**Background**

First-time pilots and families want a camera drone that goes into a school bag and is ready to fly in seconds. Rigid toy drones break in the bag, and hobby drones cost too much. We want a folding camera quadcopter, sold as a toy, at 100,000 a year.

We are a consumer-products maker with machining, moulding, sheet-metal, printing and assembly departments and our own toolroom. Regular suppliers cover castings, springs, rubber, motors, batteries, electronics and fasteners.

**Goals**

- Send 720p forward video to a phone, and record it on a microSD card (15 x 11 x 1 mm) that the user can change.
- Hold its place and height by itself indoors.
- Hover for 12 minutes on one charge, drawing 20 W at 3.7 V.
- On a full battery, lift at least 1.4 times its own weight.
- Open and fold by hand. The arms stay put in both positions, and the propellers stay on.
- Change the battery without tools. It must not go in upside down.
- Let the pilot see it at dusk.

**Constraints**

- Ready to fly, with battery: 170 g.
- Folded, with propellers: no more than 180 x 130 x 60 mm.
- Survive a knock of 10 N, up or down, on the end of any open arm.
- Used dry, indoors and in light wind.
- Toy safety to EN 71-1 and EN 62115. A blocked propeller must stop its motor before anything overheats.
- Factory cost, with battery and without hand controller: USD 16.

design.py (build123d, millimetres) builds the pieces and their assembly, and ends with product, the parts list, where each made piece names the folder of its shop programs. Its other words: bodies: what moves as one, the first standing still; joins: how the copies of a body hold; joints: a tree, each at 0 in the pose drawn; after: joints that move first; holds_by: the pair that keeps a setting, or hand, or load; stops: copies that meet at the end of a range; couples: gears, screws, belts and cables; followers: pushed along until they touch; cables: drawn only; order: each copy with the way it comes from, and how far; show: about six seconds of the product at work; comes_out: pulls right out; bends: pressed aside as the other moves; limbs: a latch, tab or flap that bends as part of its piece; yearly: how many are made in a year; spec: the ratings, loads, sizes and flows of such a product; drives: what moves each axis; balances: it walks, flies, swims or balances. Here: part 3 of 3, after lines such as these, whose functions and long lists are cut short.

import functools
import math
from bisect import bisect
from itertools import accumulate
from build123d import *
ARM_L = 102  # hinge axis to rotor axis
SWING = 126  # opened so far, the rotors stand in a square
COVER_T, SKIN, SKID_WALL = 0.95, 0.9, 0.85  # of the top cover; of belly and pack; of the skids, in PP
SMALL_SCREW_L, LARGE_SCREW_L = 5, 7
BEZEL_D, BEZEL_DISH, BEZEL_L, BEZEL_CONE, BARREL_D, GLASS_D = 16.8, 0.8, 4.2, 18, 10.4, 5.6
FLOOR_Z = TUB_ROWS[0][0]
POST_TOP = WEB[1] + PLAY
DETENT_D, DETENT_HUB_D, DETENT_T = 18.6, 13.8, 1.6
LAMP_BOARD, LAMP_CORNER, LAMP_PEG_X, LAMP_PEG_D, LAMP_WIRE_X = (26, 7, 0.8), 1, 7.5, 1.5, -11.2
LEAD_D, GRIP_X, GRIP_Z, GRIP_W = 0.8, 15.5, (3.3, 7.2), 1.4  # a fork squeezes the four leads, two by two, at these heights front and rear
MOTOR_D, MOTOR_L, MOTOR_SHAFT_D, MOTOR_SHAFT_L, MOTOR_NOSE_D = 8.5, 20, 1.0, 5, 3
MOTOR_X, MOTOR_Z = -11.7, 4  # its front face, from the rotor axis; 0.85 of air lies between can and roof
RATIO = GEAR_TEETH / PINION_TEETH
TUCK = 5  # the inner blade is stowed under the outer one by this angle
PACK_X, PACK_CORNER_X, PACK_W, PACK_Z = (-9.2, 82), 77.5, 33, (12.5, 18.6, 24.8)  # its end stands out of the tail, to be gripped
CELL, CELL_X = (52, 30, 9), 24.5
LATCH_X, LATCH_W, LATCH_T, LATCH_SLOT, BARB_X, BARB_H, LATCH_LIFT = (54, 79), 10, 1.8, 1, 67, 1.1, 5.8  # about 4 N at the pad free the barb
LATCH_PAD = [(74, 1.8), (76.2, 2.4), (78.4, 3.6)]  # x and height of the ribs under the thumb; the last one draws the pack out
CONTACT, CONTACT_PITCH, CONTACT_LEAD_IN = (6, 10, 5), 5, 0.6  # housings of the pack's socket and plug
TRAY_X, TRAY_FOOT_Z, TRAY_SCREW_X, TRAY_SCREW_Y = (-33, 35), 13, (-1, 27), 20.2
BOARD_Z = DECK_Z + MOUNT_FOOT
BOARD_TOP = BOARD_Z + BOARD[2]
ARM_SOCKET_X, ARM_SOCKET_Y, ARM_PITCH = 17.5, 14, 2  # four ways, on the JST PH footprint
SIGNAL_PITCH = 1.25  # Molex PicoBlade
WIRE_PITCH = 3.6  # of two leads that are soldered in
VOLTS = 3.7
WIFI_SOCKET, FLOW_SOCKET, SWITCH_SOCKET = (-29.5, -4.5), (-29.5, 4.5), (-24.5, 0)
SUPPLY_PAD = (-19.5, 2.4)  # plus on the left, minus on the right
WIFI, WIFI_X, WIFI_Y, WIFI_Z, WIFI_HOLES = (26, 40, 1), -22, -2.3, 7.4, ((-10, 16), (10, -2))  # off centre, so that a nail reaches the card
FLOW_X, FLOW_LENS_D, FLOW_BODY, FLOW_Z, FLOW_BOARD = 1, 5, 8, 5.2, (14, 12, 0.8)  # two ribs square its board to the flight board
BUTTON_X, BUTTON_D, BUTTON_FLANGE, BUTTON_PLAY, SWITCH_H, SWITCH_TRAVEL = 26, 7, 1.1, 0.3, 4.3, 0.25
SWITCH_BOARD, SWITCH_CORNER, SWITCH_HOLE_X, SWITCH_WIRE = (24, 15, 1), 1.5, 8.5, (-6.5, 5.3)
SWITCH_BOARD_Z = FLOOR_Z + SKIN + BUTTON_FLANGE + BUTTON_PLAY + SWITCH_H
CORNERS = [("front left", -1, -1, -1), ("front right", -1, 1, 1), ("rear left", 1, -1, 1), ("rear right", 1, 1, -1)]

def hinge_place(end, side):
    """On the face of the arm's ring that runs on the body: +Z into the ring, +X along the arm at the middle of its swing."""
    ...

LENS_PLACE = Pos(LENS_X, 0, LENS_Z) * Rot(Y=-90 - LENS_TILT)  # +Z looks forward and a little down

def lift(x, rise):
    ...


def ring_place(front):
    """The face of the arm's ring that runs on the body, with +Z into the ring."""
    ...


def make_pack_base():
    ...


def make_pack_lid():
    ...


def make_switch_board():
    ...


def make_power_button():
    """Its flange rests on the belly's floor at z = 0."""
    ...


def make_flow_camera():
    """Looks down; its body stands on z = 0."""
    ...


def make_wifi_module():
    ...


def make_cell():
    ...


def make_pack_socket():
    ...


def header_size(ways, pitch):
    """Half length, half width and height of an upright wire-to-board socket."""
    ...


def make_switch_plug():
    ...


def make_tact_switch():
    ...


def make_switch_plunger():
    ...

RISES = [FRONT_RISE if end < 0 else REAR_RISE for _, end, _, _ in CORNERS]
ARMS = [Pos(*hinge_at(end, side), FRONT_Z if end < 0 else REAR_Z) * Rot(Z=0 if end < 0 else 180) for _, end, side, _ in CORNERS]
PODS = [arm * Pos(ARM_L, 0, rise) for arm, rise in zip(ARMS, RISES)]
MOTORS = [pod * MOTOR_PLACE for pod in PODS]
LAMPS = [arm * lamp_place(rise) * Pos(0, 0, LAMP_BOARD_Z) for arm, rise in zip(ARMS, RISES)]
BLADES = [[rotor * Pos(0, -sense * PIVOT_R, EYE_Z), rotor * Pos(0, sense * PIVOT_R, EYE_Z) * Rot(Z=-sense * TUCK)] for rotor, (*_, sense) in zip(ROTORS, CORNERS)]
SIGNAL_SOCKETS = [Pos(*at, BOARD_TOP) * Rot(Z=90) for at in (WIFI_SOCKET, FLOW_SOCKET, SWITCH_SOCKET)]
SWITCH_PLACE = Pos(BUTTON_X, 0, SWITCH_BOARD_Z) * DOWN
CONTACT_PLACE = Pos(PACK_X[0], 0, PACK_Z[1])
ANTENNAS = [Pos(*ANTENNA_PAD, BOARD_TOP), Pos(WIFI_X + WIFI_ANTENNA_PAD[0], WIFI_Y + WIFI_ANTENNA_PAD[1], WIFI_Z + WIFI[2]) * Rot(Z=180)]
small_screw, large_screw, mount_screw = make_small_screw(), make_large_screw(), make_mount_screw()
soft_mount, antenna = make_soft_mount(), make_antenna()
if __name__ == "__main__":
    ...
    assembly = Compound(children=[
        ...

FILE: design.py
        SIGNAL_SOCKETS[2] * make_switch_plug(),  # Switch plug-1
        Pos(WIFI_X, WIFI_Y, WIFI_Z) * make_wifi_module(),  # Wi-Fi module-1
        *[Pos(WIFI_X + x, WIFI_Y + y, WIFI_Z + WIFI[2]) * small_screw for x, y in WIFI_HOLES],  # Module screw
        *[place * antenna for place in ANTENNAS],  # Antenna
        Pos(FLOW_X, 0, FLOW_Z) * make_flow_camera(),  # Flow camera-1
        SWITCH_PLACE * Pos(Z=-SWITCH_BOARD[2]) * make_switch_board(),  # Switch board-1
        *[Pos(BUTTON_X + s * SWITCH_HOLE_X, 0, SWITCH_BOARD_Z + SWITCH_BOARD[2]) * small_screw for s in (-1, 1)],  # Switch screw
        SWITCH_PLACE * make_tact_switch(),  # Tact switch-1
        SWITCH_PLACE * make_switch_plunger(),  # Switch plunger-1
        Pos(BUTTON_X, 0, FLOOR_Z + SKIN) * make_power_button(),  # Power button-1
        Location() * make_pack_base(),  # Pack base-1
        Location() * make_pack_lid(),  # Pack lid-1
        Pos(CELL_X, 0, PACK_Z[0] + SKIN) * make_cell(),  # Cell-1
        CONTACT_PLACE * make_pack_socket(),  # Pack socket-1
    ])


# ================================================================ leads
def point(place, *at):
    return (place * Pos(*at)).position


def listed(vector):
    return [round(v, 3) for v in vector]


def lead(d, colour, way, start, end):
    """A wire through (body, point) pairs, which leaves along start and arrives along end."""
    points = [Vector(p) for _, p in way]
    between = [((b - a).normalized() + (c - b).normalized()) for a, b, c in zip(points, points[1:], points[2:])]
    return {"d": d, "finish": f"{colour} plastic", "through": [[body, listed(p), listed(Vector(t).normalized())] for (body, _), p, t in zip(way, points, [start, *between, end])]}


def strand(way, across, up):
    """One wire of a bundle: the bundle's way, shifted square to itself."""
    points, out, normal = [Vector(p) for _, p in way], [], Vector(0, 0, 1)
    for k, (body, _) in enumerate(way):
        along = (points[min(k + 1, len(way) - 1)] - points[max(k - 1, 0)]).normalized()
        normal = (normal - along * normal.dot(along)).normalized()
        out.append((body, points[k] + normal * up + normal.cross(along) * across))
    return out


def arm_leads(k):
    """The motor's pair and the lamp's pair: along the arm, through its fork to the hinge's axis, through the post, where the swing only twists them, and along the neck to their plug."""
    (name, end, side, sense), place, rise = CORNERS[k], ARMS[k], RISES[k]
    arm, face = f"{name} arm", ring_place(end < 0)
    on_arm = lambda x, y, z: (arm, point(place, x, y, z + lift(x, rise)))
    top, grip_z, over = BOARD_TOP + header_size(4, ARM_PITCH)[2] + 1.2, GRIP_Z[end > 0], POST_TOP + DETENT_T
    ring_way = [(arm, point(place, x, 0, grip_z)) for x in (GRIP_X + 0.7, GRIP_X - 1.5)]
    ring_way += [(arm, point(place * face, x, 0, over + rise_over)) for x, rise_over in ((7.1, 2.2), (4, 2.5), (1.3, 0.8))]
    post_way = [(-0.2, 1.9), *([(-0.3, -0.4), (-2.1, -3.3)] if end < 0 else [(-1, -1.3), (-3.7, -3.8)])]
    body_way = [(63.9, 33.3, 22.2), (59, 29, 22.1), (57.4, 25.6, 22.3), (54.5, 20.8, 24.6), (47.5, 15, 32), (37, ARM_SOCKET_Y, 40)]
    bundle = ring_way + [("body", point(hinge_place(end, side), x, 0, z)) for x, z in post_way] + [("body", (end * x, side * y, z)) for x, y, z in body_way]
    colours = (("white", "black") if sense < 0 else ("red", "blue")) + ("yellow", "green")  # the crown gear turns a rotor against its motor's sense
    out = []
    for n, colour in enumerate(colours):
        s = (-1, 1)[n % 2]
        if n < 2:
            start = [on_arm(ARM_L + MOTOR_X - MOTOR_L + 0.4, s * 1.7, MOTOR_Z), on_arm(62, s * 3.4, 4), on_arm(50, s * 6, 3.4), on_arm(39, s * 2, 2.8), on_arm(29, s * 5.8, 3.6), on_arm(22, s * 3.5, (grip_z + 2.7) / 2)]
        else:
            start = [(arm, point(LAMPS[k], LAMP_WIRE_X, s * WIRE_PITCH / 2, 0)), on_arm(29, s * 3.4, 4.7), on_arm(22, s * 3.5, (grip_z + 4.9) / 2)]
        x = end * ARM_SOCKET_X + (n - 1.5) * ARM_PITCH
        finish = [("body", (x + end * 3.5, side * ARM_SOCKET_Y, top + 4.2 + (1.5 - n) * end * 0.7)), ("body", (x, side * ARM_SOCKET_Y, top))]
        leaving = (end, 0, 0) if n < 2 else (end, 0, -0.6)
        out.append(lead(LEAD_D, colour, start + strand(bundle, -LEAD_D / 2 * s, LEAD_D / 2 * (-1, 1)[n // 2]) + finish, leaving, (0, 0, -1)))
    return out


def signal_leads(colours, way, socket, leaving, pads=()):
    """Wires side by side, up in front of the tray and down into their plug."""
    top = BOARD_TOP + header_size(4, SIGNAL_PITCH)[2] + 1.2
    x, y = socket
    climb = [(TRAY_X[0] - 5, y, 24), (TRAY_X[0] - 4.5, y, top + 0.5), (x - 3.5, y, top + 4.2), (x, y, top)]
    return [lead(0.6, colour, [("body", pad) for pad in pads[n:n + 1]] + [("body", (px, py + (n - (len(colours) - 1) / 2) * SIGNAL_PITCH, pz)) for px, py, pz in way + climb], leaving, (0, 0, -1)) for n, colour in enumerate(colours)]


def supply_leads():
    out, plug, front = [], PACK_X[0] - CONTACT[0], CELL_X - CELL[0] / 2
    for s, colour in ((-1, "red"), (1, "black")):
        x, y = SUPPLY_PAD[0], s * SUPPLY_PAD[1]
        out.append(lead(1.4, colour, [("body", (plug, y, PACK_Z[1])), ("body", (x, y, PACK_Z[1] + plug - x)), ("body", (x, y, BOARD_Z))], (-1, 0, 0), (0, 0, 1)))
        out.append(lead(1.2, colour, [("pack", (front, s * 9.5, PACK_Z[1] - 0.4)), ("pack", (front - 4.3, s * CONTACT[1] / 2, PACK_Z[1]))], (-1, 0, 0), (0, -s, 0)))
    return out


# ================================================================ product
def copies(piece, k=0, each=1):
    return [f"{piece}-{k * each + n + 1}" for n in range(each)]


def corner(k):
    """The copies that belong to one corner, by role."""
    _, end, _, sense = CORNERS[k]
    shell = "Front arm" if end < 0 else "Rear arm"
    named = {role: f"{piece}-{k + 1}" for role, piece in dict(
        detent="Detent ring", cap="Hinge cap", lamp="Lamp board", lens="Lamp lens", carrier="Motor carrier", can="Motor can", spindle="Motor shaft",
        pinion="Pinion", gear="Crown gear", shaft="Rotor shaft", hub="Propeller hub", hub_screw="Hub screw", disc="Rotor cap", socket="Arm socket", plug="Arm plug").items()}
    return dict(named, shell=f"{shell}-{k % 2 + 1}", cover=f"{shell} cover-{k % 2 + 1}", lug="Belly shell-1" if end < 0 else "Frame-1",
                screws=copies("Arm screw", k, 4), pivots=copies("Pivot screw", k, 2), bushes=copies("Shaft bush", k, 2), blade_screws=copies("Blade screw", k, 2),
                blades=copies("Blade CW" if sense < 0 else "Blade CCW", k // 2, 2), skid=copies("Skid", k) if end < 0 else [], skid_screws=copies("Skid screw", k, 2) if end < 0 else [])


def put(what, way=None, travel=20):
    return {"put": what if isinstance(what, list) else [what], **({"from": list(way), "travel": travel} if way else {})}


ABOVE, BELOW = (0, 0, 1), (0, 0, -1)
RADIAL = (90, 90 + TUCK)  # the blades' angles in flight
KNOCK = 10  # newtons on an arm's end, five times the drone's weight; it is brief, and frame and belly bear it together
bodies, joins, joints, couples, drives, stops, bends, arm_groups = {"body": []}, [], [], [], [], [], [], []
fitting = {-1: [], 1: []}  # the steps that put the front arms on the belly, and the rear arms on the frame
for k, (name, end, side, sense) in enumerate(CORNERS):
    c, arm, hinge, rotor, motor = corner(k), f"{name} arm", f"{name} hinge", f"{name} rotor", f"{name} motor"
    blades, outward = [f"{name} outer blade", f"{name} inner blade"], (-end, 0, 0)
    bodies[arm] = [c["shell"], c["cover"], *c["screws"], *c["skid"], *c["skid_screws"], c["lamp"], c["lens"], c["carrier"], *c["bushes"], c["can"], *([c["cap"]] if end > 0 else [])]
    bodies[rotor] = [c["shaft"], c["gear"], c["hub"], c["hub_screw"], c["disc"], *c["blade_screws"]]
    bodies[motor] = [c["spindle"], c["pinion"]]
    bodies.update({body: [copy] for body, copy in zip(blades, c["blades"])})
    joins += [[c["can"], c["carrier"], "press"], *([bush, c["carrier"], "press"] for bush in c["bushes"]), [c["pinion"], c["spindle"], "press"], [c["gear"], c["shaft"], "press"],
              [c["lens"], c["shell"], "glue"], [c["lamp"], c["lens"], "glue"], [c["cap"], "Frame-1" if end < 0 else c["shell"], "snap"],
              [c["socket"], "Flight board-1", "solder"], [c["plug"], c["socket"], "press"]]
    joints += [
        {"name": hinge, "type": "hinge", "on": "body", "moves": arm, "at": listed(ARMS[k].position), "axis": [0, 0, sense], "range": [0, SWING], "holds_by": [c["detent"], c["shell"]]},
        {"name": rotor, "type": "hinge", "on": arm, "moves": rotor, "at": listed(PODS[k].position), "axis": [0, 0, sense], "after": {hinge: SWING, **dict(zip(blades, RADIAL))}},
        {"name": motor, "type": "hinge", "on": arm, "moves": motor, "at": listed(MOTORS[k].position), "axis": list(outward)},
        *({"name": body, "type": "hinge", "on": rotor, "moves": body, "at": listed(place.position), "axis": [0, 0, way * sense], "range": [0, 2 * radial], "after": {hinge: SWING}, "holds_by": "load"}
          for body, place, way, radial in zip(blades, BLADES[k], (-1, 1), RADIAL))]  # the blades have no stops, and swing on until they meet each other
    couples.append({"follows": motor, "drive": rotor, "ratio": -sense * RATIO, "between": [c["pinion"], c["gear"]]})
    drives.append({"joint": rotor, "by": [c["can"], c["spindle"]], "rated": 0.008, "peak": 0.011, "speed": 29400})  # 2.2 A and 3 A, through 6 : 1; 4,900 rpm on a full cell
    stops += [{"joint": hinge, "at": at, "between": [c["shell"], c["lug"]]} for at in (0, SWING)]
    bends.append([c["detent"], c["shell"]])
    arm_groups += [
        {"group": f"{name} geared motor", "steps": [put([c["can"], c["spindle"]]), put(c["pinion"], outward)]},
        {"group": f"{name} drive", "steps": [put(c["carrier"]), put(c["bushes"][0], BELOW), put(c["bushes"][1], ABOVE), put(c["shaft"], ABOVE), put(c["gear"], BELOW), put(f"@{name} geared motor", (end, 0, 0), 30)]},
        {"group": f"{name} lamp", "steps": [put(c["lens"]), put(c["lamp"], listed(point(LAMPS[k], *BELOW) - LAMPS[k].position))]},
        {"group": f"{name} propeller", "steps": [put(c["disc"]), put(c["blades"][0], BELOW), put(c["blades"][1], BELOW), put(c["hub"], BELOW), put(c["blade_screws"], BELOW)]}]
    # A front arm is filled and closed on its post. A rear arm is built first, with its plug led out through the ring.
    filling = [put(f"@{name} lamp", BELOW), put(f"@{name} drive", BELOW, 25), put(c["cover"], BELOW), put(c["screws"], BELOW)]
    propeller = put(f"@{name} propeller", ABOVE)
    if end < 0:
        fitting[end] += [put(c["shell"], BELOW), put(c["detent"], BELOW), put(c["pivots"], BELOW), *filling, put(c["skid"], BELOW), put(c["skid_screws"], BELOW), propeller,
                         {"put": [c["hub_screw"]], "path": [[9, 0, 0], [0, side * 20, 0]]}]  # driven with the arm swung out
    else:
        arm_groups.append({"group": arm, "steps": [put(c["shell"]), *filling, propeller, put(c["hub_screw"], outward)]})
        fitting[end] += [put(f"@{arm}", ABOVE, 30), put(c["detent"], ABOVE), put(c["pivots"], ABOVE)]

FORWARD = listed(point(LENS_PLACE, *ABOVE) - LENS_PLACE.position)
BACKWARD = [-v for v in FORWARD]
DARK, BLACK = "#343a40 plastic", "#1c1e21 plastic"
MOTOR, CAMERA = "coreless motor 8.5 x 20, shaft 1 with knurled end, 3.7 V, 46000 rpm", "camera module 720p, 2 megapixel, 2.8 V 0.2 W, on a ribbon"
SWITCH = "tactile switch 6 x 6 x 4.3, surface mount, 2.6 N"
SMALL_SCREW, LARGE_SCREW = f"TAPPING 1.4x{SMALL_SCREW_L}", f"TAPPING 2x{LARGE_SCREW_L}"


def made(name, material, finish, **more):
    return {name: {"folder": name.lower().replace(" ", "_"), "material": material, "finish": finish, **more}}


def bought(name, sold_as, material, finish, grams, **more):
    return {name: {"bought": sold_as, "material": material, "finish": finish, "grams": grams, **more}}


product = {
    "name": "Folding camera quadcopter drone",
    "yearly": 100000,
    "pieces": {
        **made("Top cover", "ABS", "#f4f5f6 plastic"),
        **{k: v for name in ("Frame", "Belly shell", "Lens bezel", "Hinge cap", "Front arm", "Rear arm", "Front arm cover", "Rear arm cover", "Propeller hub", "Rotor cap",
                             "Battery tray", "Pack base", "Pack lid", "Power button") for k, v in made(name, "ABS", DARK).items()},
        **made("Skid", "PP", DARK),
        **made("Blade CW", "PP", DARK),
        **made("Blade CCW", "PP", DARK),
        **made("Detent ring", "acetal (POM)", "white plastic", flexible=True),
        **made("Motor carrier", "PA6-GF30", BLACK),
        **made("Crown gear", "acetal (POM)", "white plastic"),
        **made("Pinion", "PA6", "ivory plastic"),
        **made("Rotor shaft", "stainless steel 304", "steel"),
        **made("Lamp lens", "PC", "#23262b plastic"),  # smoked
        **made("Soft mount", "silicone", "light grey rubber"),
        **made("Barometer gasket", "foam", "grey foam"),
        **made("Barometer foam", "foam", "black foam"),
        **{k: v for name in ("Flight board", "Switch board", "Lamp board") for k, v in made(name, "FR4", "green plastic").items()},
        **bought("Motor can", MOTOR, "steel, nickel plated", "nickel", 5.47),
        **bought("Motor shaft", MOTOR, "stainless steel", "steel", 0.18),
        **bought("Shaft bush", "sintered bronze bush 2 x 4 x 2, oiled", "sintered bronze", "bronze", 0.13),
        **bought("Nose camera", CAMERA, "plastic and silicon", "blackened steel", 1.2),
        **bought("Camera lens", CAMERA, "glass", "#2a1233 plastic", 0.1),
        **bought("Flow camera", "optical flow sensor module, 3.3 V 0.07 W, I2C", "circuit board", "black plastic", 0.8),
        **bought("Wi-Fi module", "Wi-Fi video module with push-push microSD holder, 3.7 V 1 W", "circuit board", "blue plastic", 3.8),
        **bought("Antenna", "wire antenna 2.4 GHz, 31 mm", "copper wire in pvc", "grey plastic", 0.05),
        **bought("Cell", "lithium polymer pouch cell 903052, 3.7 V, 1.3 Ah, 15 C, with protection board and thermistor", "foil pouch, lithium polymer", "silver foil", 27),
        **bought("Pack socket", "blade socket with flange and 0.6 lead-in, 2 poles, 15 A", "PA6 and brass", "black plastic", 0.6),
        **bought("Battery plug", "blade plug with fixing ears, 2 poles, 15 A", "PA6 and brass", "black plastic", 0.6),
        **bought("Arm socket", "HPI header 440054-4, 2 mm pitch, 4 ways, 3 A", "PA6 and brass", "white plastic", 0.2),
        **bought("Arm plug", "HPI plug 440129-4, 2 mm pitch, 4 ways, 3 A", "PA6 and brass", "white plastic", 0.2),
        **bought("Signal socket", "PicoBlade header 53047-0410, 4 ways", "PA6 and brass", "ivory plastic", 0.1),
        **bought("Signal plug", "PicoBlade plug 51021-0400, 4 ways", "PA6 and brass", "ivory plastic", 0.08),
        **bought("Flow socket", "PicoBlade header 53047-0510, 5 ways", "PA6 and brass", "ivory plastic", 0.12),

        **bought("Flow plug", "PicoBlade plug 51021-0500, 5 ways", "PA6 and brass", "ivory plastic", 0.1),
        **bought("Switch socket", "PicoBlade header 53047-0210, 2 ways", "PA6 and brass", "ivory plastic", 0.06),
        **bought("Switch plug", "PicoBlade plug 51021-0200, 2 ways", "PA6 and brass", "ivory plastic", 0.05),
        **bought("Tact switch", SWITCH, "pa6", "black plastic", 0.25),
        **bought("Switch plunger", SWITCH, "pom", "grey plastic", 0.025),
        **bought("Mount screw", "washer-head tapping screw 1.4 x 5", "steel", "zinc steel", 0.12,
                 threads=[{"male": True, "d": 1.4, "pitch": -0.63, "from": [0, 0, 0], "to": [0, 0, -SMALL_SCREW_L]}]),
        **{f"{name} screw": {"bought": SMALL_SCREW} for name in ("Arm", "Skid", "Pivot", "Hub", "Blade", "Tray", "Plug", "Module", "Switch")},
        **{f"{name} screw": {"bought": LARGE_SCREW} for name in ("Cover", "Lug")},
    },
    "bodies": {**bodies, "pack": ["Pack base-1", "Pack lid-1", "Cell-1", "Pack socket-1"], "button": ["Power button-1"], "plunger": ["Switch plunger-1"]},
    "joins": joins + [
        ["Lens bezel-1", "Frame-1", "glue"], ["Nose camera-1", "Lens bezel-1", "glue"], ["Flow camera-1", "Belly shell-1", "glue"],
        ["Pack lid-1", "Pack base-1", "weld"], ["Cell-1", "Pack base-1", "glue"], ["Tact switch-1", "Switch board-1", "solder"],
        ["Barometer gasket-1", "Flight board-1", "glue"], ["Barometer foam-1", "Barometer gasket-1", "glue"], ["Antenna-1", "Flight board-1", "solder"], ["Antenna-2", "Wi-Fi module-1", "solder"],
        *([socket, "Flight board-1", "solder"] for socket in ("Signal socket-1", "Flow socket-1", "Switch socket-1")),
        ["Signal plug-1", "Signal socket-1", "press"], ["Flow plug-1", "Flow socket-1", "press"], ["Switch plug-1", "Switch socket-1", "press"]],
    "joints": joints + [
        {"name": "pack", "type": "slide", "on": "body", "moves": "pack", "at": [PACK_X[1], 0, PACK_Z[1]], "axis": [1, 0, 0], "range": [0, PACK_X[1] - PACK_X[0] + 2], "comes_out": True,
         "after": {"pack latch": LATCH_LIFT}},
        {"name": "power button", "type": "slide", "on": "body", "moves": "button", "at": [BUTTON_X, 0, FLOOR_Z], "axis": [0, 0, 1], "range": [0, BUTTON_PLAY + SWITCH_TRAVEL], "holds_by": "hand"},
        {"name": "switch", "type": "slide", "on": "body", "moves": "plunger", "at": [BUTTON_X, 0, SWITCH_BOARD_Z - SWITCH_H], "axis": [0, 0, 1], "range": [0, SWITCH_TRAVEL]}],
    "followers": [{"joint": "switch", "between": ["Switch plunger-1", "Power button-1"], "toward": -1}],
    "limbs": [{"name": "pack latch", "of": "Pack base-1", "at": [LATCH_X[0], 0, PACK_Z[0] + LATCH_T / 2], "axis": [0, -1, 0], "range": [0, LATCH_LIFT],
               "box": [[LATCH_X[0], -LATCH_W / 2 - 0.3, PACK_Z[0] - LATCH_PAD[-1][1] - 0.3], [LATCH_X[1] + 0.3, LATCH_W / 2 + 0.3, PACK_Z[0] + LATCH_T + 0.3]]}],
    "couples": couples,
    "drives": drives,
    "stops": stops,
    "bends": bends,
    "balances": True,
    # Supply rails
    #   VBAT  3.7 V (3.0 to 4.2), 6.3 A in hover and 12.4 A at full throttle: cell, protection board, pack socket, battery plug, 1.4 mm pair, flight board J8.
    #   +3V0  3.0 V, 0.1 A: regulator U1 on the flight board, switched on by the power button and held on by the controller.
    # Loads
    #   Four motors on VBAT, each 1.9 A in hover and 3 A at full throttle: low-side transistors Q1 to Q4 with flyback diodes, sockets J1 to J4, a 0.8 mm pair through each hinge.
    #     The clockwise rotors, front left and rear right, take motors that turn anticlockwise seen from the shaft's end (white on plus, and black); the other two take clockwise motors (red on plus, and blue).
    #     Each transistor has a 10 milliohm shunt, which an amplifier (U6 to U9) brings to the controller at 0.5 V an ampere: a blocked rotor draws 6 A or more, and over 4 A for 50 ms stops all four.
    #   Four lamps, 18 mA each on VBAT: transistor Q5, the same sockets, a 0.8 mm pair through each hinge.
    #   Wi-Fi module, 0.3 A on VBAT: switch Q6, socket J5, four wires (supply and serial line); it feeds the nose camera by a ribbon.
    #   Flow camera, 20 mA on +3V0: socket J6, five wires (supply and I2C, with a second ground between clock and data). Inertial sensor, barometer and receiver are on the flight board.
    #   Power button: socket J7, two wires. The controller reads it and lets go of +3V0; the gates are then pulled down, and the motors stop. There is no brake and no encoder.
    "cables": [
        *(wire for k in range(4) for wire in arm_leads(k)),
        *supply_leads(),
        lead(0.3, "amber", [("body", point(LENS_PLACE, 0, 0, -BEZEL_L - 3.6)), ("body", (-58, 0, 24)), ("body", (-47, 0, 11.5)), ("body", (WIFI_X - WIFI[0] / 2 + 0.5, WIFI_Y, WIFI_Z + 1.6))], BACKWARD, (1, 0, 0)),
        *signal_leads(("red", "black", "yellow", "white"), [(WIFI_X - 1.5, WIFI_Y + 14.7, WIFI_Z + 3.2), (WIFI_X - 4.5, WIFI_Y + 12, 14.5), (TRAY_X[0] - 1, 0, 17)], WIFI_SOCKET, (0, 0, 1)),
        *signal_leads(("red", "black", "green", "grey", "blue"), [(FLOW_X - 6.5, 0, FLOW_Z + 4), (WIFI_X + 8, 2, 11.4), (TRAY_X[0] + 1, 4.5, 12.5)], FLOW_SOCKET, (-1, 0, 0)),
        *signal_leads(("red", "white"), [(FLOW_X + 10, -7, 11.3), (WIFI_X + 4, -7, 11.3), (TRAY_X[0], -4, 13)], SWITCH_SOCKET, (-1, 0, 0.8),
                      [point(SWITCH_PLACE, SWITCH_WIRE[0] + s * WIRE_PITCH / 2, SWITCH_WIRE[1], -SWITCH_BOARD[2]) for s in (1, -1)])],
    "order": [
        *arm_groups,
        {"group": "switch", "steps": [put("Switch board-1"), put(["Tact switch-1", "Switch plunger-1"], BELOW)]},
        {"group": "video", "steps": [put("Wi-Fi module-1"), put("Antenna-2", ABOVE)]},
        {"group": "tray", "steps": [put("Battery tray-1"), put("Battery plug-1", BELOW), put(copies("Plug screw", each=2), BELOW)]},
        {"group": "board", "steps": [put("Flight board-1"), put([*copies("Arm socket", each=4), "Signal socket-1", "Flow socket-1", "Switch socket-1", "Antenna-1", "Barometer gasket-1"], ABOVE),
                                     put("Barometer foam-1", ABOVE), put(copies("Soft mount", each=4), BELOW)]},
        {"group": "camera", "steps": [put("Lens bezel-1"), put(["Nose camera-1", "Camera lens-1"], BACKWARD)]},
        {"group": "pack", "steps": [put("Pack base-1"), put("Cell-1", ABOVE), put("Pack socket-1", ABOVE), put("Pack lid-1", ABOVE)]},
        {"group": "frame", "steps": [put("Frame-1"), *fitting[1]]},
        put("Belly shell-1"), put("Power button-1", ABOVE, 40), put("@switch", ABOVE, 40), put(copies("Switch screw", each=2), ABOVE, 40),
        put("Flow camera-1", ABOVE, 40), put("@video", ABOVE, 40), put(copies("Module screw", each=2), ABOVE, 40),
        put("@tray", ABOVE, 30), put(copies("Tray screw", each=4), ABOVE, 30), put("@board", ABOVE), put(copies("Mount screw", each=4), ABOVE),
        *fitting[-1],
        # Each arm's plug is passed through its post, and its leads are laid in the belly's open neck before the frame closes it.
        put([*copies("Arm plug", 0, 2), "Signal plug-1", "Flow plug-1", "Switch plug-1"], ABOVE),
        put("@frame", ABOVE, 30), put(copies("Arm plug", 1, 2), ABOVE), put(copies("Lug screw", 0, 2), ABOVE), put(copies("Lug screw", 1, 2), BELOW, 30), put("@camera", FORWARD),
        put("Top cover-1", ABOVE, 30), put(copies("Cover screw", each=4), BELOW, 45), put(copies("Hinge cap", each=4), ABOVE), put("@pack", (1, 0, 0), 90)],
    "show": [
        {"move": {f"{name} hinge": SWING for name, *_ in CORNERS[:2]}, "seconds": 1},
        {"move": {f"{name} hinge": SWING for name, *_ in CORNERS[2:]}, "seconds": 1},
        {"light": True, "seconds": 0.3},
        {"move": {f"{name} {which} blade": angle for name, *_ in CORNERS for which, angle in zip(("outer", "inner"), RADIAL)}, "seconds": 0.8},
        {"move": {f"{name} rotor": 2160 for name, *_ in CORNERS}, "seconds": 3, "steady": True}],
    "spec": {"grams": 170, "volts": VOLTS, "watts": 20, "run_hours": 0.2, "use": "toy",
             "loads": [{"on": corner(k)["shell"], "newtons": KNOCK, "way": list(way), "at": listed(PODS[k].position)} for k in (0, 2) for way in (ABOVE, BELOW)]},
}
